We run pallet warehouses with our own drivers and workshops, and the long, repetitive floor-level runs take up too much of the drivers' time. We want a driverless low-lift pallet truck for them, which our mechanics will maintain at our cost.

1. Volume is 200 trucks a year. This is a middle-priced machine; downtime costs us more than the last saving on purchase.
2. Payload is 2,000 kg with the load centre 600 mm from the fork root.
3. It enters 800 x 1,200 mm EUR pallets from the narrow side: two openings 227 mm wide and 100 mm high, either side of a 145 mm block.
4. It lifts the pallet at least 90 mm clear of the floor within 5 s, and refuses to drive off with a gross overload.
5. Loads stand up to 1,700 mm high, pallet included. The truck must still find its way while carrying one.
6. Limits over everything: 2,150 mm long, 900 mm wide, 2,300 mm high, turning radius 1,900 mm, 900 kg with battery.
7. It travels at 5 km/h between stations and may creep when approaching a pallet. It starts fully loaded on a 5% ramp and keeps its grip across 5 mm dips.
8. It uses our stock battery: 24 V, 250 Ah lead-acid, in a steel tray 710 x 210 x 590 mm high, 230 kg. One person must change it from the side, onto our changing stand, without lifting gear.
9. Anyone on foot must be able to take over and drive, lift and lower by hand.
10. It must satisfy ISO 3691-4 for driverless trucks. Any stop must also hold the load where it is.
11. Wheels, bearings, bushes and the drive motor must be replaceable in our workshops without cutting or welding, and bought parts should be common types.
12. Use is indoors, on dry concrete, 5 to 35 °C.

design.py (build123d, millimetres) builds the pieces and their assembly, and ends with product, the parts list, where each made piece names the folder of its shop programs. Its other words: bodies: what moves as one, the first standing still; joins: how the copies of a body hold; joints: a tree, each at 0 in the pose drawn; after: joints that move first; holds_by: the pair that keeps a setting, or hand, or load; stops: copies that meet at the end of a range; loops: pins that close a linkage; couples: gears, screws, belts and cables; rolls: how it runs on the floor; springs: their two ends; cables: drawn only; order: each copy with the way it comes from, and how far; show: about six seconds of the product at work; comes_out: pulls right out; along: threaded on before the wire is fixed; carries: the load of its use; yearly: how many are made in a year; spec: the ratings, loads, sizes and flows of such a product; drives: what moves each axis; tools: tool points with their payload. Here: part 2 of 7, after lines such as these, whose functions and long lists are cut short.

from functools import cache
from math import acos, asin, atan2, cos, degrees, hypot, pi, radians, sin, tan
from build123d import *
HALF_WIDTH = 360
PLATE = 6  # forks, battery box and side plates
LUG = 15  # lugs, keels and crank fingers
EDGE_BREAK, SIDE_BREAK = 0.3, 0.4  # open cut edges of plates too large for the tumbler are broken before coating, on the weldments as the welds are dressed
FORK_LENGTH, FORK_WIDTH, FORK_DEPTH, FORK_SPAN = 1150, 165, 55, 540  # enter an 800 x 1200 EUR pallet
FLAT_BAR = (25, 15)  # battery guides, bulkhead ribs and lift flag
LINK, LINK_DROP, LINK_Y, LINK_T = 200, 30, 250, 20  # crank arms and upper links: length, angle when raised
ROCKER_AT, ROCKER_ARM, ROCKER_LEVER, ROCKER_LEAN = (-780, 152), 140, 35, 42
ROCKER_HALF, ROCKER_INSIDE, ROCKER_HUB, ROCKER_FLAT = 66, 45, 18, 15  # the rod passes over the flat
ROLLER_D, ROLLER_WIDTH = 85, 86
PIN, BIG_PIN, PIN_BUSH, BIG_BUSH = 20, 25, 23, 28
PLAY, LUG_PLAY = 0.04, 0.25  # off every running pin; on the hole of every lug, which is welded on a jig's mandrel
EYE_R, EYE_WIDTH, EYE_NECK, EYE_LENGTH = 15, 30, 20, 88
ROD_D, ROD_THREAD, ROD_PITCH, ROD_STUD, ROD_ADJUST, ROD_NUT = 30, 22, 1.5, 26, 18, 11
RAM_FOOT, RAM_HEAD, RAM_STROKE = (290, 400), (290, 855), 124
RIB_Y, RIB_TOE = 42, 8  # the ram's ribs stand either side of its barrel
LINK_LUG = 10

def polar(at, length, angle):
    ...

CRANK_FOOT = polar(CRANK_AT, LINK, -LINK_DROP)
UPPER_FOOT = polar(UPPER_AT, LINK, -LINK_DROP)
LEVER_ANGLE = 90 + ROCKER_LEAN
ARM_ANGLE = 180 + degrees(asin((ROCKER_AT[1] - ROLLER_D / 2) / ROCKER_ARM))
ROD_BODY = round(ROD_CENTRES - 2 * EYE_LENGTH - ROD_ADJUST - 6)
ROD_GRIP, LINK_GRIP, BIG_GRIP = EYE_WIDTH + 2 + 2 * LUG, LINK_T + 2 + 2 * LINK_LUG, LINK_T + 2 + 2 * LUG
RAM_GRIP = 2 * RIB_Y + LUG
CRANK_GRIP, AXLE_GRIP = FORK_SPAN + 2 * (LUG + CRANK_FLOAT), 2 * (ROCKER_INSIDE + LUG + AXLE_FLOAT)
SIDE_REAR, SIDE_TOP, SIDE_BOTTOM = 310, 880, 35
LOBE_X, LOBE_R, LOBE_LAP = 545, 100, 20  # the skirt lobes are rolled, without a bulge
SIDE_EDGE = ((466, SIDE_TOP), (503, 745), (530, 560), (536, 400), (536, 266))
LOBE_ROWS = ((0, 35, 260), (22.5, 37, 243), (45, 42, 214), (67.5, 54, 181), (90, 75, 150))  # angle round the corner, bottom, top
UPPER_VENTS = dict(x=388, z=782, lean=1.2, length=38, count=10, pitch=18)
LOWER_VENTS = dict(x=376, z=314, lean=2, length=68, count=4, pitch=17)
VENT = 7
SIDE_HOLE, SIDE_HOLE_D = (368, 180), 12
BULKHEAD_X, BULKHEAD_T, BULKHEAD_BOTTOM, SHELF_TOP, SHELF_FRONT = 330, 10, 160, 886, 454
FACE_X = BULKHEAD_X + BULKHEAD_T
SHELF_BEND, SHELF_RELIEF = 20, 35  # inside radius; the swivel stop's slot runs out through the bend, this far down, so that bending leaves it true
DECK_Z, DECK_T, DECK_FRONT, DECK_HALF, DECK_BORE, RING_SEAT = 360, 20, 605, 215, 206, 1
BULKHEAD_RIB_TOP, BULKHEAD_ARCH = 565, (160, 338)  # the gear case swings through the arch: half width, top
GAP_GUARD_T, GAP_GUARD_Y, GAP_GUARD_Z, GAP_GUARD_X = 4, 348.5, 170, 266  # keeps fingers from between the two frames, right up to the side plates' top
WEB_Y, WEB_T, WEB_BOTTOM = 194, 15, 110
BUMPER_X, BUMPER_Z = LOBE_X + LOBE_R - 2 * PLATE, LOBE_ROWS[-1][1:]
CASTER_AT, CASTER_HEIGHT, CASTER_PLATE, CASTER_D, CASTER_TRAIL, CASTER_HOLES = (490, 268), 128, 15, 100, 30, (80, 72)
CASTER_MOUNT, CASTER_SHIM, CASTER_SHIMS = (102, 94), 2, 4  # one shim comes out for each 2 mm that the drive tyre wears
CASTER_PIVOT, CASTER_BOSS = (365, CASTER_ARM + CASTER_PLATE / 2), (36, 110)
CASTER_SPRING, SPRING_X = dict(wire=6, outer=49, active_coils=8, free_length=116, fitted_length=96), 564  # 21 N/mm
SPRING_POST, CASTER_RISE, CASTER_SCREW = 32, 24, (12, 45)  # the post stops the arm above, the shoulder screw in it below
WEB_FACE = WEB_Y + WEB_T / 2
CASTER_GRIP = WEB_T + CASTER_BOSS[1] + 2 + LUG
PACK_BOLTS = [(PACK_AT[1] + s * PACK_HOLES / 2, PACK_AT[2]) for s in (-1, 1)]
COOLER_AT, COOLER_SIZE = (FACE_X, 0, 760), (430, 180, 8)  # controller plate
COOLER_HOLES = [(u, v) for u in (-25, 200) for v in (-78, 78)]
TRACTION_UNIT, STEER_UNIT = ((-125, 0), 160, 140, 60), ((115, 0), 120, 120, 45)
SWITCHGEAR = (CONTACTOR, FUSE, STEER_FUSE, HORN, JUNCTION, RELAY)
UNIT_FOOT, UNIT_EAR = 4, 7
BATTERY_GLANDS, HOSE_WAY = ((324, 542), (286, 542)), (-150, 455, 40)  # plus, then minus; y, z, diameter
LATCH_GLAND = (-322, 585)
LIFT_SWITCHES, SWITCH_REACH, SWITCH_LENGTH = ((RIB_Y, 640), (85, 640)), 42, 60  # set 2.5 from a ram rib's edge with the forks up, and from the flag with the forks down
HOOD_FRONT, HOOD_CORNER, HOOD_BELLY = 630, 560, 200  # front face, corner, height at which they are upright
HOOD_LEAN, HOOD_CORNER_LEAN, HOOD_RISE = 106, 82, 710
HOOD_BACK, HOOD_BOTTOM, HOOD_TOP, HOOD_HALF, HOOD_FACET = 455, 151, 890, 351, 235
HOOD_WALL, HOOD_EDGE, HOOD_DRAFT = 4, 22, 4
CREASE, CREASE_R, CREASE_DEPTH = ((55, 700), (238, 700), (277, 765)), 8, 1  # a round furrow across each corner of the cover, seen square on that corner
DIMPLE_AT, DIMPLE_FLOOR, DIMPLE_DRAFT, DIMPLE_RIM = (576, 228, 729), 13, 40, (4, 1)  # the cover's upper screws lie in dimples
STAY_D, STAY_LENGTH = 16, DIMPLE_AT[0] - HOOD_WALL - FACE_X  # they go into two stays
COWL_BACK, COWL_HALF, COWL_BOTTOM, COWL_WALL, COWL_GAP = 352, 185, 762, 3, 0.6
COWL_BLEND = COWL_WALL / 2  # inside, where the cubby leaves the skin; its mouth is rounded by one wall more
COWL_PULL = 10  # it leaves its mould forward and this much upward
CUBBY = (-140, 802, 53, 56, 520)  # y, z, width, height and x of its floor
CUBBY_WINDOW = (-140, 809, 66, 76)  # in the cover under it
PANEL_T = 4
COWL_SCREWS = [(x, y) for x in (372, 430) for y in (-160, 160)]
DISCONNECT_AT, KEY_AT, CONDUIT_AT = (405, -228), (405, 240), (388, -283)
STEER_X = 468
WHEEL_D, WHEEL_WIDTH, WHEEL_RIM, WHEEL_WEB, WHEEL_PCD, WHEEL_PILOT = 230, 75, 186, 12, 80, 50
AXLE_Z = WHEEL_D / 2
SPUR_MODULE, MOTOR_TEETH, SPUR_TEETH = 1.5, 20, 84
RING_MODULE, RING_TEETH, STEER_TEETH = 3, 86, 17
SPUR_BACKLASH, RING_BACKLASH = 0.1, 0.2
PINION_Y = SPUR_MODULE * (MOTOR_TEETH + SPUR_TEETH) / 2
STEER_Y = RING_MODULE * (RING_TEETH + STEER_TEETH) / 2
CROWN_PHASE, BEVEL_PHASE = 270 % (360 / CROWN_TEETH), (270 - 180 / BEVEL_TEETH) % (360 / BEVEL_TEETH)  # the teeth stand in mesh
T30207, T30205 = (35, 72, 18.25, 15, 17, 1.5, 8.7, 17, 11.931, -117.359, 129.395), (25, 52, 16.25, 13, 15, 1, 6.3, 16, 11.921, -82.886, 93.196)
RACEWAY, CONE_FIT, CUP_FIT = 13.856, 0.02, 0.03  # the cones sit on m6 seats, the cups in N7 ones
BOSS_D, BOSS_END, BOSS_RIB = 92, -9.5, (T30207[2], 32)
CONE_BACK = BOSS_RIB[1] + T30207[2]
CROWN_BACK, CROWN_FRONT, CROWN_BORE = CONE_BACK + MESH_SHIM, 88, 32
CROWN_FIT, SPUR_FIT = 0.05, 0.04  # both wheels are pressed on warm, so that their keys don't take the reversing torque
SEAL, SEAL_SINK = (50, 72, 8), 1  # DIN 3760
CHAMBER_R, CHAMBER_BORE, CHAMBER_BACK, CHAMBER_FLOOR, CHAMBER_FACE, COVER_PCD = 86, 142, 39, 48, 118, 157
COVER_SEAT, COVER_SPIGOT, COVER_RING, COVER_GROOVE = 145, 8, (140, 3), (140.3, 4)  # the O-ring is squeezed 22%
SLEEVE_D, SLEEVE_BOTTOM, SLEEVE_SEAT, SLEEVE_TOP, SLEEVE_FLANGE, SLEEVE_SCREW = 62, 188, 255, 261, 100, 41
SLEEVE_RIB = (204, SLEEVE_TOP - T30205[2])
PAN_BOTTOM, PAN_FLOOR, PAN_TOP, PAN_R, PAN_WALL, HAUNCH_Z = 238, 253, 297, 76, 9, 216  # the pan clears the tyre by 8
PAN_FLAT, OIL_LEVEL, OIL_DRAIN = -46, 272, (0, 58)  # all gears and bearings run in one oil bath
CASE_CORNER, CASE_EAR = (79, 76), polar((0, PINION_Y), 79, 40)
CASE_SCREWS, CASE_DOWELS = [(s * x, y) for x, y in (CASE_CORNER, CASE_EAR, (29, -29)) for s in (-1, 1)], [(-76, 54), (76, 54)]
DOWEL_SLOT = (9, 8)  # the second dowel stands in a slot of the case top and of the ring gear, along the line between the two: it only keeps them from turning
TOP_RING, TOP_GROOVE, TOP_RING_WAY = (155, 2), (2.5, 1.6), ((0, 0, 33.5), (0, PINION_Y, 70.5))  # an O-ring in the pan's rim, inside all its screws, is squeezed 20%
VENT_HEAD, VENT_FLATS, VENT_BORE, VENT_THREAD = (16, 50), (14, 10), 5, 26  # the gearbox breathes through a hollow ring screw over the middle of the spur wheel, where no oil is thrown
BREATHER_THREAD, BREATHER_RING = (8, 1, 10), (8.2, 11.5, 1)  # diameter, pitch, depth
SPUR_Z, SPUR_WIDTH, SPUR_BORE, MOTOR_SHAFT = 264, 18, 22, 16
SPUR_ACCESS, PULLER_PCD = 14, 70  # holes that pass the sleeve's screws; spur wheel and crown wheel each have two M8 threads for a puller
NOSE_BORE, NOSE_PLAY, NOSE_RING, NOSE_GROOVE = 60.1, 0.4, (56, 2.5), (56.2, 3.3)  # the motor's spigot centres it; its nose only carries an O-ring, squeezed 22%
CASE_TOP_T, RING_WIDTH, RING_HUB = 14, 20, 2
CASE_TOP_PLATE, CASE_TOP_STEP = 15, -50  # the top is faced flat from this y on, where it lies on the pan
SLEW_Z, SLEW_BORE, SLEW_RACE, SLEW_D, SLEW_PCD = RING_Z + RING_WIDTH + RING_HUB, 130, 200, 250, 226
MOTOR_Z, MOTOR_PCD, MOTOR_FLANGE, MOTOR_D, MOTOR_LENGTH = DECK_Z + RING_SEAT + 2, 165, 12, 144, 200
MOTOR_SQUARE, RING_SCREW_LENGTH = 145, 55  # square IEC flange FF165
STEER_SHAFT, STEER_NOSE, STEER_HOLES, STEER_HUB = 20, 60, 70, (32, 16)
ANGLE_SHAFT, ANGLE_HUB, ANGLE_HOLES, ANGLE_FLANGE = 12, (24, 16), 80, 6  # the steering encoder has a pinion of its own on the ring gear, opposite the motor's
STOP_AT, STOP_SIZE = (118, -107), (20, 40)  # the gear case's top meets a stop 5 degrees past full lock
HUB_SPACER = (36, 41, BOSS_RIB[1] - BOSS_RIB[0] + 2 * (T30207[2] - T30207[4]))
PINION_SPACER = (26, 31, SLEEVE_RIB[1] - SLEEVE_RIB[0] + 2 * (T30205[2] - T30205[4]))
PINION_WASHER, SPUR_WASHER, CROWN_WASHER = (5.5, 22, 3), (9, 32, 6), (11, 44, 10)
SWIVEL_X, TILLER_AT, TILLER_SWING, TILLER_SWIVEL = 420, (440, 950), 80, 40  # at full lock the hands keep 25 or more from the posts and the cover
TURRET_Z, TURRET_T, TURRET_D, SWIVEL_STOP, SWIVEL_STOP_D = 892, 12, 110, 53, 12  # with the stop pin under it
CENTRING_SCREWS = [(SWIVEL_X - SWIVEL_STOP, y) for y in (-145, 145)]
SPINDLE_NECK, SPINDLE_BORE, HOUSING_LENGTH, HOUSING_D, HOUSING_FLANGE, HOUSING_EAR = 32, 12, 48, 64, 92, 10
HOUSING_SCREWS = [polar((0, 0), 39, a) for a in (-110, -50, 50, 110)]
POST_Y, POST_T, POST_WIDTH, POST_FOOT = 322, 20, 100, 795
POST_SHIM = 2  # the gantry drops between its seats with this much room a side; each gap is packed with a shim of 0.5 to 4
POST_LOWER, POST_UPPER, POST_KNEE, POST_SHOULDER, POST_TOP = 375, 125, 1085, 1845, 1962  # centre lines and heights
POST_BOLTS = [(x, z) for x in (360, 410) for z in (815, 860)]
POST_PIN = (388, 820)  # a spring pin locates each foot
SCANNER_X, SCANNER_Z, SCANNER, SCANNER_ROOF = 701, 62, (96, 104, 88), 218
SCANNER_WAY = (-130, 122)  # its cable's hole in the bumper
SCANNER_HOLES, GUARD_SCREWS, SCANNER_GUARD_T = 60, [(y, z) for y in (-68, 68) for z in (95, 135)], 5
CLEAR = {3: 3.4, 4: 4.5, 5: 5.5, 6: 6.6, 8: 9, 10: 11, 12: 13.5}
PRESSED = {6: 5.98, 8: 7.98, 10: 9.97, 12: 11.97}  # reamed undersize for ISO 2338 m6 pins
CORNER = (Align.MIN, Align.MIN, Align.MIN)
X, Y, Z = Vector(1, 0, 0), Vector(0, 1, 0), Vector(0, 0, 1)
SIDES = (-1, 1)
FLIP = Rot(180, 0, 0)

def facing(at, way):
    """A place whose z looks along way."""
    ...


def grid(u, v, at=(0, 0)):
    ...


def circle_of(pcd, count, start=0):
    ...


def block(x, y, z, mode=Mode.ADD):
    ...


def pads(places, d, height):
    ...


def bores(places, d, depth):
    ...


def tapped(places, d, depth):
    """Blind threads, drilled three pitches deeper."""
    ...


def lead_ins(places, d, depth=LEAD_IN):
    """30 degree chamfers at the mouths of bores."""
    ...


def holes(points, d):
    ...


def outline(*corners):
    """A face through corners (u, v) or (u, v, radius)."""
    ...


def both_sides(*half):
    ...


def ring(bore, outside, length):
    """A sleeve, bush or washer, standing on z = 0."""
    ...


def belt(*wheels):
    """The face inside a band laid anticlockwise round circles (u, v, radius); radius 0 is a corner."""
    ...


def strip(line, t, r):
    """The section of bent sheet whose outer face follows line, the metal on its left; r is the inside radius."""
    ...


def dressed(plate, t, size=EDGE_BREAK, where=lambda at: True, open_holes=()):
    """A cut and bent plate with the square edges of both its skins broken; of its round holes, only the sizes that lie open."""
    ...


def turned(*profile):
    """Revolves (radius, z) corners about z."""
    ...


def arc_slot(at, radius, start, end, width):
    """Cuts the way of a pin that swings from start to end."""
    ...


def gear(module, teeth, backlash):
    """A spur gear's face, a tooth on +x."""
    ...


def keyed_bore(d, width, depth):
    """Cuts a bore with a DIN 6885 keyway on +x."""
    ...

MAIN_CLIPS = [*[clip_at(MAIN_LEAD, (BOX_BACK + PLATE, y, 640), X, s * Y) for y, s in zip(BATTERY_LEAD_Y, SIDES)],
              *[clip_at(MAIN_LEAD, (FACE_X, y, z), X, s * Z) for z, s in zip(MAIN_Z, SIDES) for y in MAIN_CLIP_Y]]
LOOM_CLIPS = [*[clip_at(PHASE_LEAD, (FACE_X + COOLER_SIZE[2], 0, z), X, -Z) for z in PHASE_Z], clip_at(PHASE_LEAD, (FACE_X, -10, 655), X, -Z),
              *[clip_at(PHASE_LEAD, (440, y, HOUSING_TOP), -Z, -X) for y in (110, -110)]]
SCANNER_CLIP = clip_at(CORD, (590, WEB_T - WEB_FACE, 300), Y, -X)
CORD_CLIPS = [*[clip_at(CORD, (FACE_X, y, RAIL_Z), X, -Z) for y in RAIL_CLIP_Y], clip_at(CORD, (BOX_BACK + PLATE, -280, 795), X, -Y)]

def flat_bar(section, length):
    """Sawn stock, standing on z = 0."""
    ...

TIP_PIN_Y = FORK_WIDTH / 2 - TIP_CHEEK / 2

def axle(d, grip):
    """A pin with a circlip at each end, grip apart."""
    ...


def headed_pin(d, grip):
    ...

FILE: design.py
@cache
def make_roller_axle():
    return axle(PIN, AXLE_GRIP)


@cache
def make_rod_pin():
    return headed_pin(PIN, ROD_GRIP)


@cache
def make_link_pin():
    return headed_pin(PIN, LINK_GRIP)


@cache
def make_lift_pin():
    return headed_pin(BIG_PIN, BIG_GRIP)


@cache
def make_ram_pin():
    return headed_pin(BIG_PIN, RAM_GRIP)


B6005, B6204 = (25, 47, 12), (20, 47, 14)
RAM_SPACER, ROLLER_SPACER = (26, 31, RIB_Y - (LUG + LINK_T) / 2 - 1), (21, 26, ROLLER_WIDTH - 2 * B6204[2])


@cache
def make_ram_spacer():
    return ring(*RAM_SPACER)


@cache
def make_roller_spacer():
    return ring(*ROLLER_SPACER)


def locked_pin(half, lock):
    """A pin that a spring pin keeps from turning and walking."""
    r = (PIN - PLAY) / 2
    with BuildPart() as p:
        turned((0, -half), (r - 0.8, -half), (r, 0.8 - half), (r, half - 0.8), (r - 0.8, half), (0, half))
        bores([facing((0, -r, -lock), -Y)], 5, PIN)
    return p.part


@cache
def make_rocker_pin():
    return locked_pin(FORK_WIDTH / 2 - 1.5, TIP_PIN_Y)


LEVER_END, LEVER_LOCK = polar((0, 0), ROCKER_LEVER, LEVER_ANGLE - ARM_ANGLE), (ROD_GRIP - LUG) / 2
LEVER_PIN = Pos(*LEVER_END) * Rot(0, 0, LEVER_ANGLE - ARM_ANGLE)


@cache
def make_lever_pin():
    return locked_pin(ROD_GRIP / 2, LEVER_LOCK)


@cache
def rocker_casting():
    """The pivot is z, the roller lies on +x."""
    gap = EYE_WIDTH / 2 + 1
    with BuildPart() as p:
        Cylinder(ROCKER_HUB, 2 * ROCKER_HALF)
        with Locations(Rot(0, 0, 90 - ARM_ANGLE) * Pos(ROCKER_FLAT, 0, 0)):
            Box(ROCKER_HUB, 2 * ROCKER_HUB, 2 * gap, align=(Align.MIN, Align.CENTER, Align.CENTER), mode=Mode.SUBTRACT)
        for s in SIDES:
            extrude(Pos(0, 0, s * (gap + LUG / 2)) * belt((0, 0, ROCKER_HUB), (*LEVER_END, EYE_R)), LUG / 2, both=True)
            extrude(Pos(0, 0, s * (ROCKER_INSIDE + LUG / 2)) * belt((0, 0, ROCKER_HUB), (ROCKER_ARM, 0, ROCKER_HUB)), LUG / 2, both=True)
    return p.part


@cache
def make_rocker():
    with BuildPart() as p:
        add(rocker_casting())
        bores([(0, 0, ROCKER_HALF)], PIN_BUSH, 2 * ROCKER_HALF)
        bores([(*LEVER_END, ROCKER_HALF), (ROCKER_ARM, 0, ROCKER_HALF)], PIN, 2 * ROCKER_HALF)
        bores([LEVER_PIN * facing((0, -EYE_R - 2, -LEVER_LOCK), -Y)], 5, 2 * EYE_R + 4)  # spring pin, right through
    return p.part


@cache
def rod_eye_casting():
    side = [(0, EYE_NECK / 2), (36, EYE_NECK / 2, 10), (48, EYE_R, 10), (EYE_LENGTH, EYE_R)]
    with BuildPart() as p:
        with BuildSketch() as s:
            Circle(EYE_R)
            add(outline(*side, *[(c[0], -c[1], *c[2:]) for c in side[::-1]]))
            fillet(s.vertices().filter_by_position(Axis.X, 1, EYE_R), 8)
        extrude(amount=EYE_WIDTH / 2, both=True)
    return p.part


@cache
def make_rod_eye():
    with BuildPart() as p:
        add(rod_eye_casting())
        bores([(0, 0, EYE_WIDTH / 2)], PIN_BUSH, EYE_WIDTH)
        tapped([facing((EYE_LENGTH, 0, 0), X)], ROD_THREAD, ROD_STUD + 5)
    return p.part


ROD_FAR_STUD = ROD_STUD + ROD_ADJUST + 5


def stud(length):
    """A rod end from its shoulder: relief, M22 x 1.5, chamfer."""
    r = ROD_THREAD / 2
    return [(ROD_D / 2, 0), (r - 1.2, 0), (r - 1.2, 3), (r, 3), (r, length - 1.2), (r - 1.2, length), (0, length)]


@cache
def make_push_rod():
    with BuildPart() as p:
        turned(*[(r, -z) for r, z in stud(ROD_STUD)[::-1]], *[(r, ROD_BODY + z) for r, z in stud(ROD_FAR_STUD)])
    return p.part


# ---- Drive frame
def ears(unit):
    """The screws of a boxed unit, on its plate."""
    at, w, h, _ = unit
    return grid(w - 2 * UNIT_EAR, h - 2 * UNIT_EAR, at) if w > 100 else [(at[0], at[1] + s * (h / 2 - UNIT_EAR)) for s in SIDES]


@cache
def bulkhead_plate():
    w, t, notch = HALF_WIDTH - PLATE, BULKHEAD_T, POST_Y - POST_T / 2 - POST_SHIM
    slot, (lock_x, lock_y) = SWIVEL_STOP_D + 0.3, polar((SWIVEL_X, 0), SWIVEL_STOP, 180 - TILLER_SWIVEL)
    with BuildPart() as p:
        extrude(Plane.XZ * strip([(SHELF_FRONT, SHELF_TOP), (BULKHEAD_X, SHELF_TOP), (BULKHEAD_X, BULKHEAD_BOTTOM)], t, SHELF_BEND), w, both=True)
        for s in SIDES:
            block((BULKHEAD_X, SHELF_FRONT), (s * notch, s * w), (POST_FOOT, SHELF_TOP), Mode.SUBTRACT)
        with BuildSketch(Plane.YZ.offset(BULKHEAD_X)) as upright:
            add(both_sides((BULKHEAD_ARCH[0], BULKHEAD_BOTTOM), (*BULKHEAD_ARCH, 30)))
            with Locations(*[(s * LINK_Y, 658) for s in SIDES]):
                RectangleRounded(LINK_T + 2, 150, 4)
            with Locations(HOSE_WAY[:2]):
                Circle(HOSE_WAY[2] / 2)
            with Locations(*BATTERY_GLANDS):
                Circle(12.5)  # M25 x 1.5
            with Locations(LATCH_GLAND):
                Circle(8)  # M16 x 1.5
            with Locations(*PACK_BOLTS):
                Circle(CLEAR[10] / 2)
            with Locations(*[(u, COOLER_AT[2] + v) for u, v in COOLER_HOLES], *[at for unit in SWITCHGEAR for at in ears(unit)]):
                Circle(3)  # M6
            with Locations(*LIFT_SWITCHES):
                Circle(6)  # M12 x 1
        extrude(upright.sketch, t, mode=Mode.SUBTRACT)
        with BuildSketch(Plane.XY.offset(SHELF_TOP)) as shelf:
            with Locations((SWIVEL_X, 0)):
                Circle(21)
                SlotArc(Edge.make_circle(SWIVEL_STOP, start_angle=180 - TILLER_SWIVEL, end_angle=180 + TILLER_SWIVEL), slot)
                with Locations(*HOUSING_SCREWS):
                    Circle(3)  # M6
            with Locations(DISCONNECT_AT, KEY_AT):
                Circle(27)
            with Locations(CONDUIT_AT):
                Circle(16)
            with Locations(*COWL_SCREWS):
                Circle(2.5)  # M5
            with Locations(*CENTRING_SCREWS):
                Circle(3)  # M6
        extrude(shelf.sketch, -t, mode=Mode.SUBTRACT)
        with BuildSketch(Plane.YZ.offset(BULKHEAD_X)) as relief:
            with Locations((0, SHELF_TOP)):
                RectangleRounded(2 * lock_y + slot, 2 * SHELF_RELIEF, 4)
        extrude(relief.sketch, lock_x - BULKHEAD_X, mode=Mode.SUBTRACT)
        bores(MAIN_CLIPS[2:] + LOOM_CLIPS[3:] + CORD_CLIPS[:2], 5, t)  # M5
    return p.part


@cache
def make_bulkhead():
    return dressed(bulkhead_plate(), BULKHEAD_T, where=lambda at: abs(at.Y) < POST_Y - POST_T)  # its sides are welded


@cache
def side_plate_lengths():
    """The plate on -y as it is cut and rolled: its flat, the skirt lobe round the corner, and the lap that is welded on the bumper."""
    centre, (_, low, high), (_, lap_low, lap_high) = (LOBE_X, LOBE_R - HALF_WIDTH), LOBE_ROWS[0], LOBE_ROWS[-1]
    with BuildPart() as lobe:
        with BuildSketch():
            with Locations(centre):
                Circle(LOBE_R)
                Circle(LOBE_R - PLATE, mode=Mode.SUBTRACT)
        extrude(amount=high + 20)
        spoke = lambda a, z0, z1: Wire.make_polygon([(*polar(centre, r, a - 90), z) for r, z in ((LOBE_R - 15, z0), (LOBE_R + 10, z0), (LOBE_R + 10, z1), (LOBE_R - 15, z1))])
        add(Solid.make_loft([spoke(*row) for row in LOBE_ROWS]), mode=Mode.INTERSECT)
    with BuildPart() as p:
        with BuildSketch(Plane.XZ.offset(HALF_WIDTH - PLATE)) as flat:
            with BuildLine():
                front = Line(SIDE_EDGE[-1], SIDE_EDGE[-2])
                for at in SIDE_EDGE[-3::-1]:
                    front = TangentArc(front @ 1, at, tangent=front % 1)
                Polyline(SIDE_EDGE[-1], (LOBE_X, high), (LOBE_X, low), (440, SIDE_BOTTOM), (SIDE_REAR, 75), (SIDE_REAR, SIDE_TOP), SIDE_EDGE[0])
            make_face()
            fillet([flat.vertices().sort_by_distance(at)[0] for at in (SIDE_EDGE[0], (SIDE_REAR, 75))], 20)
            fillet(flat.vertices().sort_by_distance((440, SIDE_BOTTOM))[0], 200)
            for v in (UPPER_VENTS, LOWER_VENTS):
                with Locations(*[(v["x"] + v["length"] / 2 + k * v["lean"], v["z"] - k * v["pitch"]) for k in range(v["count"])]):
                    SlotOverall(v["length"], VENT, mode=Mode.SUBTRACT)
            holes([SIDE_HOLE, POST_PIN], SIDE_HOLE_D)
        extrude(flat.sketch, PLATE, dir=-Y)
    with BuildPart() as lap:
        block((LOBE_X + LOBE_R - PLATE, LOBE_X + LOBE_R), (centre[1], centre[1] + LOBE_LAP), (lap_low, lap_high))
    return p.part, lobe.part, lap.part


@cache
def side_plate():
    with BuildPart() as p:
        add(side_plate_lengths())
    return p.part


@cache
def make_left_side_plate():
    flat, lobe, lap = side_plate_lengths()
    with BuildPart() as p:
        add(dressed(flat, PLATE, SIDE_BREAK, lambda at: at.X < LOBE_X - 1, [SIDE_HOLE_D]))
        add(dressed(lobe, PLATE, SIDE_BREAK, lambda at: LOBE_X + 1 < at.X and at.Y < LOBE_R - HALF_WIDTH - 1))
        add(dressed(lap, PLATE, SIDE_BREAK, lambda at: at.Y > LOBE_R - HALF_WIDTH + 1))
    return p.part


@cache
def make_right_side_plate():
    with BuildPart() as p:
        add(mirror(make_left_side_plate(), Plane.XZ, mode=Mode.PRIVATE))
    return p.part


@cache
def bumper_plate():
    with BuildPart() as p:
        with BuildSketch():
            Rectangle(2 * (HALF_WIDTH - LOBE_R), BUMPER_Z[1] - BUMPER_Z[0])
            holes([(y, z - sum(BUMPER_Z) / 2) for y, z in GUARD_SCREWS], 6)  # M6
            holes([(SCANNER_WAY[0], SCANNER_WAY[1] - sum(BUMPER_Z) / 2)], 18)
        extrude(amount=PLATE)
    return p.part


@cache
def make_bumper():
    return dressed(bumper_plate(), PLATE, where=lambda at: abs(at.X) < HALF_WIDTH - LOBE_R - 1)  # its ends are welded


@cache
def make_deck():
    back, front = FACE_X - STEER_X, DECK_FRONT - STEER_X
    with BuildPart() as p:
        with BuildSketch():
            add(outline((back, -DECK_HALF), (front, -DECK_HALF, 15), (front, DECK_HALF, 15), (back, DECK_HALF)))
            holes([(0, 0)], DECK_BORE)
            holes(circle_of(SLEW_PCD, 6, 0), CLEAR[10])
            holes([(0, s * STEER_Y) for s in SIDES], STEER_NOSE + 0.5)
            holes(grid(STEER_HOLES, STEER_HOLES, (0, STEER_Y)), 8)  # M8
            holes([(s * ANGLE_HOLES / 2, -STEER_Y) for s in SIDES], 6)  # M6
        extrude(amount=DECK_T)
        bores([(0, 0, RING_SEAT)], SLEW_D + 0.2, RING_SEAT)  # a flat seat that centres the slewing ring
    return p.part


@cache
def make_frame_web():
    nose = HOOD_FRONT - HOOD_WALL - 0.1
    with BuildPart() as p:
        with BuildSketch():
            add(outline((FACE_X, WEB_BOTTOM), (BUMPER_X, WEB_BOTTOM), (BUMPER_X, HOOD_BOTTOM - 3), (nose - 6, HOOD_BOTTOM - 3), (nose - 6, HOOD_BELLY - 18), (nose, HOOD_BELLY - 12), (nose, HOOD_BELLY + 12), (DECK_FRONT - 15, DECK_Z), (FACE_X, DECK_Z)))
            with Locations((STEER_X - 20, 255)):
                RectangleRounded(110, 110, 30, mode=Mode.SUBTRACT)
            holes([CASTER_PIVOT], PIN + LUG_PLAY)
        extrude(amount=WEB_T / 2, both=True)
        tapped([facing((nose, HOOD_BELLY, 0), X)], 5, 12)
        bores([(SCANNER_CLIP.position.X, SCANNER_CLIP.position.Z, WEB_T / 2)], 5, WEB_T)  # M5
    return p.part


@cache
def make_caster_plate():
    """The swing arm; its rear edge is welded along the boss."""
    (x, y), rear, reach = CASTER_AT, CASTER_PIVOT[0] + CASTER_BOSS[0] / 2, CASTER_HOLES[1] / 2 + 5
    with BuildPart() as p:
        with BuildSketch():
            add(belt((rear, WEB_FACE + 6.5, 0), (x + 45, y - reach, 10), (SPRING_X, y, 28), (x + 45, y + reach, 10), (x - 45, y + reach, 10), (rear, WEB_FACE + CASTER_BOSS[1] - 3.5, 0)))
            holes(grid(*CASTER_HOLES, CASTER_AT), 8)  # M8
            with Locations((SPRING_X, y)):
                SlotOverall(CASTER_SCREW[0] + 5, CASTER_SCREW[0] + 0.6, mode=Mode.SUBTRACT)
        extrude(amount=CASTER_PLATE / 2, both=True)
    return p.part


@cache
def make_caster_shim():
    with BuildPart() as p:
        with BuildSketch():
            RectangleRounded(*CASTER_MOUNT, 10)
            holes(grid(*CASTER_HOLES), CLEAR[8])
        extrude(amount=CASTER_SHIM)
    return p.part


@cache
def make_caster_boss():
    return ring(PIN_BUSH, *CASTER_BOSS)


@cache
def make_caster_lug():
    wall = FACE_X - CASTER_PIVOT[0]
    with BuildPart() as p:
        with BuildSketch():
            add(belt((0, 0, 22), (wall + 12, 62, 0), (wall, 62, 0), (wall, 2, 0)))
            holes([(0, 0)], PIN + LUG_PLAY)
        extrude(amount=LUG / 2, both=True)
    return p.part


@cache
def make_caster_pin():
    return headed_pin(PIN, CASTER_GRIP)


@cache
def make_spring_seat():
    with BuildPart() as p:
        extrude(belt((SPRING_X, CASTER_AT[1], 28), (SPRING_X - 35, WEB_FACE, 0), (SPRING_X + 35, WEB_FACE, 0)), LUG / 2, both=True)
    return p.part


POST_LENGTH = CASTER_SPRING["fitted_length"] - CASTER_RISE


@cache
def make_spring_post():
    with BuildPart() as p:
        pads([(0, 0, 0)], SPRING_POST, POST_LENGTH)
        tapped([FLIP], 10, 19)
    return p.part


def coil(wire, outer, fitted_length, **_):
    return ring(outer - 2 * wire, outer, fitted_length)


@cache
def make_caster_spring():
    return coil(**CASTER_SPRING)


@cache
def make_crank_lug():
    wall, edge = BULKHEAD_X - CRANK_FOOT[0], BULKHEAD_BOTTOM - CRANK_FOOT[1]
    with BuildPart() as p:
        with BuildSketch():
            add(belt((0, 0, 28), (wall + BULKHEAD_T, 125, 0), (-8, 125, 0)))
            with Locations((wall, edge)):
                Rectangle(30, 100, align=CORNER[:2], mode=Mode.SUBTRACT)
            holes([(0, 0)], BIG_PIN + LUG_PLAY)
        extrude(amount=LUG / 2, both=True)
    return p.part


@cache
def make_link_bracket():
    wall = FACE_X - UPPER_FOOT[0]
    with BuildPart() as p:
        with BuildSketch():
            add(belt((0, 0, 22), (wall, 60, 0), (wall, -40, 0)))
            holes([(0, 0)], PIN + LUG_PLAY)
        extrude(amount=LINK_LUG / 2, both=True)
    return p.part


@cache
def make_ram_foot():
    wall = BULKHEAD_X - RAM_FOOT[0]
    with BuildPart() as p:
        with BuildSketch():
            add(belt((0, 0, 26), (wall, -55, 0), (wall, 28, 0)))
            holes([(0, 0)], BIG_PIN + LUG_PLAY)
        extrude(amount=LUG / 2, both=True)
    return p.part


@cache
def make_post_seat():
    back, front = POST_LOWER - POST_WIDTH / 2, POST_LOWER + POST_WIDTH / 2
    with BuildPart() as p:
        with BuildSketch():
            add(outline((back, POST_FOOT), (front + 15, POST_FOOT, 8), (front + 15, SIDE_TOP, 8), (back, SIDE_TOP)))
            holes(POST_BOLTS, 12)  # M12
            holes([POST_PIN], 8)
        extrude(amount=POST_T / 2, both=True)
    return p.part


@cache
def make_post_shim():
    """Slotted, to drop over bolts that are already started."""
    with BuildPart() as p:
        with BuildSketch():
            with Locations((POST_LOWER, POST_FOOT)):
                Rectangle(POST_WIDTH, SIDE_TOP - POST_FOOT, align=(Align.CENTER, Align.MIN))
            for (x, z), width in ((POST_BOLTS[1], 14), (POST_BOLTS[3], 14), (POST_PIN, 10)):
                with Locations((x, POST_FOOT)):
                    SlotCenterToCenter(2 * (z - POST_FOOT), width, rotation=90, mode=Mode.SUBTRACT)
        extrude(amount=POST_SHIM / 2, both=True)
    return p.part


STOP_LENGTH, BULKHEAD_RIB_LENGTH = DECK_Z - PAN_TOP, BULKHEAD_RIB_TOP - DECK_Z - DECK_T


@cache
def make_steering_stop():
    return flat_bar(STOP_SIZE, STOP_LENGTH)


@cache
def make_bulkhead_rib():
    return flat_bar(FLAT_BAR, BULKHEAD_RIB_LENGTH)


@cache
def make_gap_guard():
    """Its upper corner is cut back for the latch's nut."""
    seat = POST_LOWER - POST_WIDTH / 2
    with BuildPart() as p:
        with BuildSketch():
            add(outline((BULKHEAD_X, GAP_GUARD_Z), (BULKHEAD_X, POST_FOOT), (seat, POST_FOOT), (seat, SIDE_TOP), (GAP_GUARD_X + 33, SIDE_TOP), (GAP_GUARD_X + 13, SIDE_TOP - 30),
                        (GAP_GUARD_X + 13, SIDE_TOP - 42), (GAP_GUARD_X, SIDE_TOP - 62, 10), (GAP_GUARD_X, GAP_GUARD_Z, 10)))
        extrude(amount=GAP_GUARD_T / 2, both=True)
    return p.part


@cache
def make_cover_stay():
    with BuildPart() as p:
        pads([(0, 0, 0)], STAY_D, STAY_LENGTH)
        tapped([(0, 0, STAY_LENGTH)], 5, 12)
    return p.part


@cache
def make_controller_plate():
    with BuildPart() as p:
        with BuildSketch():
            RectangleRounded(*COOLER_SIZE[:2], 8)
            holes(COOLER_HOLES, CLEAR[6])
            holes(ears(TRACTION_UNIT) + ears(STEER_UNIT), 5)  # M5
            holes([(at.position.Y, at.position.Z - COOLER_AT[2]) for at in LOOM_CLIPS[:3]], 5)  # M5
        extrude(amount=COOLER_SIZE[2])
    return p.part


@cache
def make_scanner_guard():
    t, back, low = SCANNER_GUARD_T, BUMPER_X + PLATE, SCANNER_Z - SCANNER_GUARD_T
    with BuildPart() as p:
        extrude(Plane.XZ * strip([(SCANNER_X + 62, SCANNER_ROOF), (back, SCANNER_ROOF), (back, low), (SCANNER_X + 62, low)], t, 8), 84, both=True)
        with BuildSketch(Plane.XY.offset(low)) as plan:
            add(outline((back, -84), (SCANNER_X + 62, -84, 70), (SCANNER_X + 62, 84, 70), (back, 84)))
            holes([(SCANNER_X, s * SCANNER_HOLES / 2) for s in SIDES], CLEAR[6])
        extrude(plan.sketch, SCANNER_ROOF - low, mode=Mode.INTERSECT)
        bores([facing((back + t, *at), X) for at in GUARD_SCREWS], CLEAR[6], t)
    return p.part


# ---- Covers
@cache
def hood(inset):
    """The drive cover as a solid, inset from its outer face; it runs on past its trimmed edges."""
    draft, back = tan(radians(3)), COWL_BACK - 12

    def plan(z):
        f = (z - HOOD_BELLY) / HOOD_RISE
        front, corner = HOOD_FRONT - HOOD_LEAN * f**3, HOOD_CORNER - HOOD_CORNER_LEAN * f**3
        slope, side = 3 * HOOD_LEAN * f**2 / HOOD_RISE, lambda x: HOOD_HALF - (x - HOOD_BACK) * draft
        run = (front - corner) / (side(corner) - HOOD_FACET)  # of the corner facet
        shift = inset * hypot(1, run, slope * 0.92)
        front_in = front - inset * hypot(1, slope)
        corner_in = corner - shift + inset * run
        half = [(back, side(back) - inset), (corner_in, side(corner_in) - inset, 40 - inset), (front_in, HOOD_FACET + (front - shift - front_in) / run, 100 - inset)]
        return Pos(0, 0, z) * outline(*half, *[(c[0], -c[1], *c[2:]) for c in half[::-1]])

    with BuildPart() as p:
        loft([plan(HOOD_BELLY + 80 * k) for k in range(-1, 10)])
        split(bisect_by=Plane((HOOD_BACK, 0, HOOD_TOP - inset), z_dir=(sin(radians(HOOD_DRAFT)), 0, cos(radians(HOOD_DRAFT)))), keep=Keep.BOTTOM)
        fillet([e for e in p.faces().sort_by(Axis.Z)[-1].edges() if e.center().X > back + 5], HOOD_EDGE - inset)
    return p.part


DIMPLES = [facing((DIMPLE_AT[0], s * DIMPLE_AT[1], DIMPLE_AT[2]), X) for s in SIDES]


@cache
def creased_hood(inset):
    """The same, with the crease and the dimples formed in it."""
    with BuildLine(Plane((0, 0, 0), X - Y, -X - Y), mode=Mode.PRIVATE) as seen:
        FilletPolyline(*CREASE, radius=60)
    rays = [Axis(Wire(seen.line.edges()) @ (k / 14), X + Y) for k in range(15)]
    points = [max((at for at, _ in hood(CREASE_DEPTH - CREASE_R).find_intersection_points(ray)), key=lambda at: at.X) for ray in rays]
    path = Edge.make_spline([*points, 2 * points[-1] - points[-2] + X * 2 * CREASE_DEPTH])  # it runs out under the cowl
    with BuildPart() as crease:
        with BuildSketch(Plane(path @ 0, z_dir=path % 0)) as section:
            Circle(CREASE_R + inset)
        sweep(section.sketch, path)
        mirror(about=Plane.XZ)
    floor = DIMPLE_FLOOR / 2 + inset * tan(radians(45 - DIMPLE_DRAFT / 2))
    with BuildPart() as dimple:
        turned((0, -inset), (floor, -inset, 3 + inset), (floor + 30 * tan(radians(DIMPLE_DRAFT)), 30 - inset), (0, 30 - inset))
    with BuildPart() as p:
        add(hood(inset))
        with Locations(*DIMPLES):
            add(dimple.part, mode=Mode.SUBTRACT)
        fillet([edge for wall in p.faces().filter_by(GeomType.CONE) for edge in wall.edges().filter_by(GeomType.BSPLINE)], DIMPLE_RIM[inset > 0])
        add(crease.part, mode=Mode.SUBTRACT)
    return p.part


def pulled(x, y, z):
    """A plane there that looks along the cowl's pull."""
    return Plane((x, y, z), Y, (cos(radians(COWL_PULL)), 0, sin(radians(COWL_PULL))))


def cubby(grow):
    y, z, w, h, floor = CUBBY
    with BuildPart() as p:
        with BuildSketch(pulled(floor, y, z).offset(-grow)):
            RectangleRounded(w + 2 * grow, h + 2 * grow, 8 + grow)
        extrude(amount=90, taper=-2)
        fillet(p.faces().sort_by(Axis.X)[0].edges(), 3 + grow)
    return p.part


HOOD_SCREWS = [*[facing((HOOD_FRONT, s * WEB_Y, HOOD_BELLY), X) for s in SIDES], *DIMPLES]


@cache
def make_drive_cover():
    with BuildPart() as p:
        add(creased_hood(0))
        block((HOOD_BACK, HOOD_FRONT + 10), (-HALF_WIDTH, HALF_WIDTH), (HOOD_BOTTOM, HOOD_TOP + 10), Mode.INTERSECT)
        add(creased_hood(HOOD_WALL), mode=Mode.SUBTRACT)
        with BuildSketch(Plane.YZ.offset(CUBBY[4])) as window:
            with Locations(CUBBY_WINDOW[:2]):
                RectangleRounded(*CUBBY_WINDOW[2:], 10)
        extrude(window.sketch, 100, mode=Mode.SUBTRACT)
        bores([at * Pos(0, 0, 2) for at in HOOD_SCREWS], CLEAR[5], HOOD_WALL + 4)
    return p.part


COWL_SEAT = HOOD_TOP + COWL_WALL  # where its screws' heads bear

@cache
def cowl_face():
    """The solid under the cowl's outer face, running on past its edges."""
    with BuildPart() as groove:  # the U round the tiller's foot
        with BuildSketch(pulled(HOOD_BACK + 32, 0, HOOD_TOP - 10)):
            SlotOverall(200, 150, rotation=90)
            SlotOverall(194, 144, rotation=90, mode=Mode.SUBTRACT)
        extrude(amount=150)
        add(hood(1 - COWL_GAP - COWL_WALL), mode=Mode.SUBTRACT)
    with BuildPart() as p:
        block((COWL_BACK - 10, HOOD_FRONT), (-COWL_HALF - 25, COWL_HALF + 25), (COWL_BOTTOM - 60, COWL_SEAT))
        add(hood(-COWL_GAP - COWL_WALL), mode=Mode.INTERSECT)
        add(groove.part, mode=Mode.SUBTRACT)
        add(cubby(0), mode=Mode.SUBTRACT)
        fillet(p.edges(Select.NEW), COWL_BLEND + COWL_WALL)
    return p.part


@cache
def cowl_moulding():
    with BuildPart() as room:
        block((COWL_BACK - 10, HOOD_FRONT), (-HALF_WIDTH, HALF_WIDTH), (COWL_BOTTOM - 10, HOOD_TOP))
        add(hood(-COWL_GAP), mode=Mode.INTERSECT)
        add(cubby(COWL_WALL), mode=Mode.SUBTRACT)
        fillet(room.edges(Select.NEW), COWL_BLEND)
    with BuildPart() as p:
        with BuildSketch(Plane.XY.offset(COWL_BOTTOM)):  # open to the rear, so that it slides on round the tiller
            rear, collar = COWL_HALF - 4, TURRET_D / 2 + 3
            add(outline((COWL_BACK, -rear, 20), (HOOD_FRONT - 40, -COWL_HALF), (HOOD_FRONT - 40, COWL_HALF), (COWL_BACK, rear, 20)))
            add(belt((SWIVEL_X, 0, collar), (COWL_BACK - 1, collar + 2, 0), (COWL_BACK - 1, -collar - 2, 0)), mode=Mode.SUBTRACT)
        extrude(amount=COWL_SEAT + 1 - COWL_BOTTOM)
        add(cowl_face(), mode=Mode.INTERSECT)
        add(room.part, mode=Mode.SUBTRACT)
        split(bisect_by=pulled(COWL_BACK, 0, COWL_SEAT))
    return p.part


@cache
def make_top_cowl():
    with BuildPart() as p:
        add(cowl_moulding())
        bores([(*at, COWL_SEAT) for at in COWL_SCREWS], CLEAR[5], COWL_WALL)
    return p.part


@cache
def make_top_panel():
    inner, outer, step = POST_Y - POST_T / 2 - POST_SHIM, HOOD_HALF - HOOD_EDGE + 8, POST_LOWER + POST_WIDTH / 2 + 1
    half = [(BULKHEAD_X, inner, 5), (step, inner), (step, outer, 4), (SHELF_FRONT, outer)]
    with BuildPart() as p:
        with BuildSketch():
            add(outline(*half, *[(c[0], -c[1], *c[2:]) for c in half[::-1]]))
            holes([(SWIVEL_X, 0)], SPINDLE_NECK + 4)
            arc_slot((SWIVEL_X, 0), SWIVEL_STOP, 180 - TILLER_SWIVEL, 180 + TILLER_SWIVEL, SWIVEL_STOP_D + 4)
            holes([DISCONNECT_AT, KEY_AT], 22.3)  # 22 mm control units
            with Locations((KEY_AT[0], KEY_AT[1] + 11)):
                Rectangle(3.4, 4, mode=Mode.SUBTRACT)
            holes([CONDUIT_AT], 28)
            holes(COWL_SCREWS, CLEAR[5])
            holes(CENTRING_SCREWS, 8)
        extrude(amount=PANEL_T)
    return p.part


# ---- Drive unit
AXLE = Pos(0, 0, AXLE_Z) * Rot(-90, 0, 0)  # its z is the wheel's axis, toward the gears
COVER_SCREWS = circle_of(COVER_PCD, 6)
PAN_SIDE = ((*CASE_DOWELS[1], 11), (*CASE_CORNER, 10), (*CASE_EAR, 10))
PAN = ((0, 0, 52), *PAN_SIDE, (0, PINION_Y, PAN_R), *[(-x, y, r) for x, y, r in PAN_SIDE[::-1]])
CASE_DRAFT = tan(radians(1.2))


def gear_case_body(stock):
    """The outside of the casting, parted at x = 0, with stock on the faces that are machined."""
    def drafted(r, low, high, low_draft, high_draft):
        with BuildPart() as drum:
            pads([(0, 0, low - 5)], 2 * r, high - low + 10)
            ends = [(-r - 1, low + r * low_draft), *[(0, low)] * bool(low_draft), (r + 1, low + r * low_draft), (r + 1, high), *[(0, high + r * high_draft)] * bool(high_draft), (-r - 1, high)]
            extrude(Plane.XZ * outline(*ends), r + 1, both=True, mode=Mode.INTERSECT)
        return drum.part

    rough = CASE_DRAFT * bool(stock)
    with BuildPart() as drum:
        add(drafted(CHAMBER_R, CHAMBER_BACK, CHAMBER_FACE + stock, CASE_DRAFT, rough))
        add(drafted(BOSS_D / 2, BOSS_END - stock - BOSS_D / 2 * rough, CHAMBER_FLOOR, rough, 0))
        fillet(drum.edges().filter_by(GeomType.ELLIPSE).filter_by_position(Axis.Z, CHAMBER_BACK - 1, CHAMBER_FLOOR), 4)
    with BuildPart() as pan:
        extrude(Pos(0, 0, PAN_BOTTOM - 5) * belt(*PAN), PAN_TOP - PAN_BOTTOM + 15)
        low, high = PAN_BOTTOM + 100 * CASE_DRAFT, PAN_TOP + stock
        extrude(Plane.XZ * outline((-100, low), (0, PAN_BOTTOM), (100, low), (100, high), *[(0, high + 100 * CASE_DRAFT)] * bool(stock), (-100, high)), 200, both=True, mode=Mode.INTERSECT)
        flat = PAN_FLAT - stock  # for the level plug
        extrude(outline((-40, flat - 20), (40, flat - 20), (40, flat), *[(0, flat - 40 * CASE_DRAFT)] * bool(stock), (-40, flat)), 2 * PAN_TOP, mode=Mode.SUBTRACT)
    with BuildPart() as p:
        add(AXLE * drum.part)
        column = belt((0, PINION_Y - 1, 36), (SLEEVE_SCREW, PINION_Y, 11), (0, PINION_Y + 1, 37), (-SLEEVE_SCREW, PINION_Y, 11))
        haunch = belt((0, PINION_Y + 7, 46), (62, PINION_Y, 14), (0, PINION_Y + 14, 50), (-62, PINION_Y, 14))  # spreads the wheel's load into the pan
        extrude(Pos(0, 0, AXLE_Z + 50) * column, HAUNCH_Z - AXLE_Z - 50)
        loft([Pos(0, 0, HAUNCH_Z) * column, Pos(0, 0, PAN_BOTTOM + 3) * haunch], ruled=True)
        add(pan.part)
    return p.part


def gear_case_room(stock):
    """The cored inside; its bores are smaller by the stock."""
    rib = SLEEVE_D / 2 - stock
    with BuildPart() as drum:
        turned((0, BOSS_END - 30), (rib, BOSS_END - 30), (rib, CHAMBER_FLOOR), (CHAMBER_BORE / 2, CHAMBER_FLOOR, 5), (CHAMBER_BORE / 2, CHAMBER_FACE + 30), (0, CHAMBER_FACE + 30))
    with BuildPart() as p:
        extrude(Pos(0, 0, PAN_FLOOR) * belt((0, 0, 26), (0, PINION_Y, PAN_R - PAN_WALL)), PAN_TOP - PAN_FLOOR + 30)
        fillet(p.edges().group_by(Axis.Z)[0], 5)
        pads([(0, PINION_Y, AXLE_Z + 55)], 2 * rib, PAN_TOP - AXLE_Z - 55)
        with BuildSketch(Plane.XY.offset(PAN_FLOOR)) as seat:  # a pad for the sleeve's flange
            with Locations((0, PINION_Y)):
                Circle(SLEEVE_FLANGE / 2 + 1)
                Circle(rib, mode=Mode.SUBTRACT)
        extrude(seat.sketch, SLEEVE_SEAT - PAN_FLOOR + stock, mode=Mode.SUBTRACT)
        add(AXLE * drum.part)
    return p.part


LEVEL_PLACE = facing((0, PAN_FLAT, OIL_LEVEL), -Y)


@cache
def make_gear_case():
    with BuildPart() as p:
        add(gear_case_body(0))
        add(gear_case_room(0), mode=Mode.SUBTRACT)
        bores([AXLE * Pos(0, 0, BOSS_RIB[0])], T30207[1] - CUP_FIT, BOSS_RIB[0] - BOSS_END)
        bores([AXLE * Pos(0, 0, CHAMBER_FLOOR)], T30207[1] - CUP_FIT, CHAMBER_FLOOR - BOSS_RIB[1])
        bores([AXLE * Pos(0, 0, BOSS_END) * FLIP], SEAL[1], SEAL_SINK + SEAL[2] + 0.5)
        lead_ins([AXLE * Pos(0, 0, BOSS_END) * FLIP], SEAL[1])
        lead_ins([AXLE * Pos(0, 0, CHAMBER_FLOOR)], T30207[1] - CUP_FIT)
        bores([AXLE * Pos(0, 0, CHAMBER_FACE)], COVER_SEAT, COVER_SPIGOT + 0.5)
        lead_ins([AXLE * Pos(0, 0, CHAMBER_FACE)], COVER_SEAT)
        bores([LEVEL_PLACE], 12, -PAN_FLAT - 15)  # M12 x 1.5
        tapped([AXLE * Pos(*at, CHAMBER_FACE) for at in COVER_SCREWS], 6, 12)
        with BuildSketch(Plane.XY.offset(PAN_TOP)) as groove:
            for s, mode in ((1, Mode.ADD), (-1, Mode.SUBTRACT)):
                add(belt(*[(x, y, r + s * TOP_GROOVE[0] / 2) for x, y, r in TOP_RING_WAY]), mode=mode)
        extrude(groove.sketch, -TOP_GROOVE[1], mode=Mode.SUBTRACT)
        tapped([(*at, PAN_TOP) for at in CASE_SCREWS], 8, 18)
        bores([(*at, PAN_TOP) for at in CASE_DOWELS], PRESSED[8], 14)
        tapped([(s * SLEEVE_SCREW, PINION_Y, SLEEVE_SEAT) for s in SIDES], 6, 13)
    return p.part


CASE_COVER_T = 6
COVER_RING_Z = -COVER_SPIGOT / 2


@cache
def make_case_cover():
    spigot, root, half = COVER_SEAT / 2 - 0.1, COVER_GROOVE[0] / 2, COVER_GROOVE[1] / 2
    groove = [(spigot, COVER_RING_Z - half), (root, COVER_RING_Z - half), (root, COVER_RING_Z + half), (spigot, COVER_RING_Z + half)]
    with BuildPart() as p:
        turned((0, -COVER_SPIGOT), (spigot - 0.8, -COVER_SPIGOT), (spigot, 0.8 - COVER_SPIGOT), *groove, (spigot, 0), (CHAMBER_R, 0), (CHAMBER_R, CASE_COVER_T), (0, CASE_COVER_T))
        bores([(*at, CASE_COVER_T) for at in COVER_SCREWS], CLEAR[6], CASE_COVER_T)
        bores([(*OIL_DRAIN, CASE_COVER_T)], 12, CASE_COVER_T + COVER_SPIGOT)  # M12 x 1.5
    return p.part


@cache
def make_hub_spacer():
    return ring(*HUB_SPACER)


@cache
def make_pinion_spacer():
    return ring(*PINION_SPACER)


@cache
def make_pinion_washer():
    return ring(*PINION_WASHER)


@cache
def make_spur_washer():
    return ring(*SPUR_WASHER)


@cache
def make_crown_washer():
    return ring(*CROWN_WASHER)


# The ring's own screws stay in when the motor is changed; the first of them is the vent.
MOTOR_BOLTS, RING_SCREWS, RING_SCREW_SINK = circle_of(MOTOR_PCD, 4, 45), circle_of(MOTOR_PCD, 4, 90), 11
VENT_DRILLED = VENT_HEAD[1] - 4


@cache
def make_vent_screw():
    (head, top), (flats, grip), (d, pitch, depth), end = VENT_HEAD, VENT_FLATS, BREATHER_THREAD, -RING_SCREW_LENGTH
    with BuildPart() as p:
        core, floor = (d - pitch) / 2, top - VENT_DRILLED
        point = (VENT_BORE / 2, floor - (core - VENT_BORE / 2) * tan(radians(20)))  # the tapping drill's cone
        turned((VENT_BORE / 2, end), (4, end), (5, end + 1), (5, 0), (head / 2, 0), (head / 2, top), (core, top), (core, floor), point)  # M10
        bores([(0, 0, top)], d, depth)
        for s in SIDES:
            block((s * flats / 2, s * head), (-head, head), (top - grip, top), Mode.SUBTRACT)
    return p.part


@cache
def dowel_seats():
    """A round hole and a slot."""
    with BuildSketch() as s:
        with Locations(CASE_DOWELS[0]):
            Circle(DOWEL_SLOT[1] / 2)
        with Locations(CASE_DOWELS[1]):
            SlotOverall(*DOWEL_SLOT)
    return s.sketch


@cache
def make_case_top():
    side = ((*CASE_CORNER, 13), (*CASE_EAR, 11))
    with BuildPart() as p:
        with BuildSketch(Plane.XY.offset(CASE_TOP_T)):
            add(belt((0, 0, SLEW_RACE / 2), *side, (0, PINION_Y, PAN_R), *[(-x, y, r) for x, y, r in side[::-1]]))
            holes([(0, 0)], NOSE_BORE)
            holes(MOTOR_BOLTS + RING_SCREWS, 10)  # M10
            add(dowel_seats(), mode=Mode.SUBTRACT)
        extrude(amount=-CASE_TOP_PLATE)
        block((-SLEW_RACE, SLEW_RACE), (CASE_TOP_STEP, SLEW_RACE), (CASE_TOP_T - CASE_TOP_PLATE, 0), Mode.SUBTRACT)
        lead_ins([(0, 0, CASE_TOP_T)], NOSE_BORE)
        with Locations(*[(*at, CASE_TOP_T) for at in CASE_SCREWS]):
            CounterSinkHole(CLEAR[8] / 2, 9, counter_sink_angle=90)
    return p.part


RING_PROFILE = [(55, 0), (RING_MODULE * (RING_TEETH + 2) / 2, 0), (RING_MODULE * (RING_TEETH + 2) / 2, RING_WIDTH), (SLEW_RACE / 2 - 6, RING_WIDTH), (SLEW_RACE / 2 - 6, RING_WIDTH + RING_HUB),
                (SLEW_BORE / 2 - 0.02, RING_WIDTH + RING_HUB), (SLEW_BORE / 2 - 0.02, RING_WIDTH + RING_HUB + 3), (SLEW_BORE / 2 - 1, RING_WIDTH + RING_HUB + 4), (55, RING_WIDTH + RING_HUB + 4)]


@cache
def make_ring_gear():
    with BuildPart() as p:
        turned(*RING_PROFILE[:1], (100, 0), (100, RING_WIDTH), *RING_PROFILE[3:])
        with BuildSketch() as rim:
            add(gear(RING_MODULE, RING_TEETH, RING_BACKLASH))
            Circle(98, mode=Mode.SUBTRACT)
        extrude(rim.sketch, RING_WIDTH)
        bores([(*at, RING_WIDTH + RING_HUB) for at in MOTOR_BOLTS + RING_SCREWS], CLEAR[10], RING_WIDTH + RING_HUB)
        extrude(dowel_seats(), RING_WIDTH + RING_HUB, mode=Mode.SUBTRACT)  # the dowels centre it on the gear case
    return p.part


STEER_PIN_Z = RING_WIDTH + STEER_HUB[1] / 2


def ring_pinion(bore, hub, pin):
    with BuildPart() as p:
        extrude(gear(RING_MODULE, STEER_TEETH, RING_BACKLASH), RING_WIDTH)
        pads([(0, 0, RING_WIDTH)], *hub)
        bores([(0, 0, RING_WIDTH + hub[1])], bore, RING_WIDTH + hub[1])
        bores([facing((hub[0] / 2, 0, STEER_PIN_Z), X)], pin, hub[0])  # spring pin
    return p.part


@cache
def make_steering_pinion():
    return ring_pinion(STEER_SHAFT, STEER_HUB, 6)


@cache
def make_encoder_pinion():
    return ring_pinion(ANGLE_SHAFT, ANGLE_HUB, 4)


@cache
def make_motor_pinion():
    with BuildPart() as p:
        with BuildSketch():
            add(gear(SPUR_MODULE, MOTOR_TEETH, SPUR_BACKLASH))
            keyed_bore(MOTOR_SHAFT, 5, 2.3)
        extrude(amount=SPUR_WIDTH + 2)
    return p.part


SPUR_HUB, SPUR_HUB_D = SPUR_Z - SLEEVE_TOP, 34


@cache
def make_spur_wheel():
    with BuildPart() as p:
        extrude(Pos(0, 0, SPUR_HUB) * gear(SPUR_MODULE, SPUR_TEETH, SPUR_BACKLASH), SPUR_WIDTH)
        pads([(0, 0, 0)], SPUR_HUB_D, SPUR_HUB)
        with BuildSketch() as bore:
            Circle(SPUR_BORE)
            keyed_bore(SPUR_BORE, 6, 2.8)
        extrude(Face(Wire.make_circle(SPUR_BORE - 1)) - bore.sketch, SPUR_HUB + SPUR_WIDTH, mode=Mode.SUBTRACT)
        bores([(*at, SPUR_HUB + SPUR_WIDTH) for at in circle_of(2 * SLEEVE_SCREW, 2, -BEVEL_PHASE)], SPUR_ACCESS, SPUR_WIDTH)
        bores([(*at, SPUR_HUB + SPUR_WIDTH) for at in circle_of(PULLER_PCD, 2, 90 - BEVEL_PHASE)], 8, SPUR_WIDTH)  # M8
    return p.part


SLEEVE_OUTSIDE = [(SLEEVE_D / 2 - 1, SLEEVE_BOTTOM), (SLEEVE_D / 2 - 0.02, SLEEVE_BOTTOM + 1), (SLEEVE_D / 2 - 0.02, SLEEVE_SEAT), (SLEEVE_FLANGE / 2, SLEEVE_SEAT), (SLEEVE_FLANGE / 2, SLEEVE_TOP)]
SLEEVE_WAIST = 45


@cache
def make_pinion_sleeve():
    seat, waist = (T30205[1] - CUP_FIT) / 2, SLEEVE_WAIST / 2
    with BuildPart() as p:
        turned(*SLEEVE_OUTSIDE, (seat + 0.5, SLEEVE_TOP), (seat, SLEEVE_TOP - 0.5), (seat, SLEEVE_RIB[1]), (waist, SLEEVE_RIB[1]), (waist, SLEEVE_RIB[0]), (seat, SLEEVE_RIB[0]), (seat, SLEEVE_BOTTOM + 0.5), (seat + 0.5, SLEEVE_BOTTOM))
        with Locations(*[(s * SLEEVE_SCREW, 0, SLEEVE_TOP) for s in SIDES]):
            CounterSinkHole(CLEAR[6] / 2, 6.75, SLEEVE_TOP - SLEEVE_SEAT, 90)
    return p.part


HUB_FACE, HUB_T, HUB_D = WHEEL_WEB - WHEEL_WIDTH / 2, 14, 104
HUB_PILOT = [(0, HUB_FACE - 10), (WHEEL_PILOT / 2 - 1, HUB_FACE - 10), (WHEEL_PILOT / 2 - 0.03, HUB_FACE - 9), (WHEEL_PILOT / 2 - 0.03, HUB_FACE), (HUB_D / 2, HUB_FACE)]
SEAL_LAND, CONE_SEAT, CROWN_SEAT = SEAL[0] / 2, (T30207[0] + CONE_FIT) / 2, (CROWN_BORE + CROWN_FIT) / 2
HUB_SHAFT = [(HUB_D / 2, HUB_FACE + HUB_T), (SEAL_LAND, HUB_FACE + HUB_T), (SEAL_LAND, -1.5), (SEAL_LAND - 0.8, 0), (CONE_SEAT, 0), (CONE_SEAT, CONE_BACK - 1.5), (T30207[0] / 2 - 0.7, CONE_BACK - 0.8),
             (CROWN_SEAT, CONE_BACK - 0.8), (CROWN_SEAT, CROWN_FRONT - 1.5), (CROWN_BORE / 2 - 1, CROWN_FRONT - 0.5), (0, CROWN_FRONT - 0.5)]
CROWN_KEY = ((CROWN_BACK + CROWN_FRONT) // 2, 10, 32, 5)  # middle, width, length, depth
WHEEL_BOLTS = circle_of(WHEEL_PCD, 5)
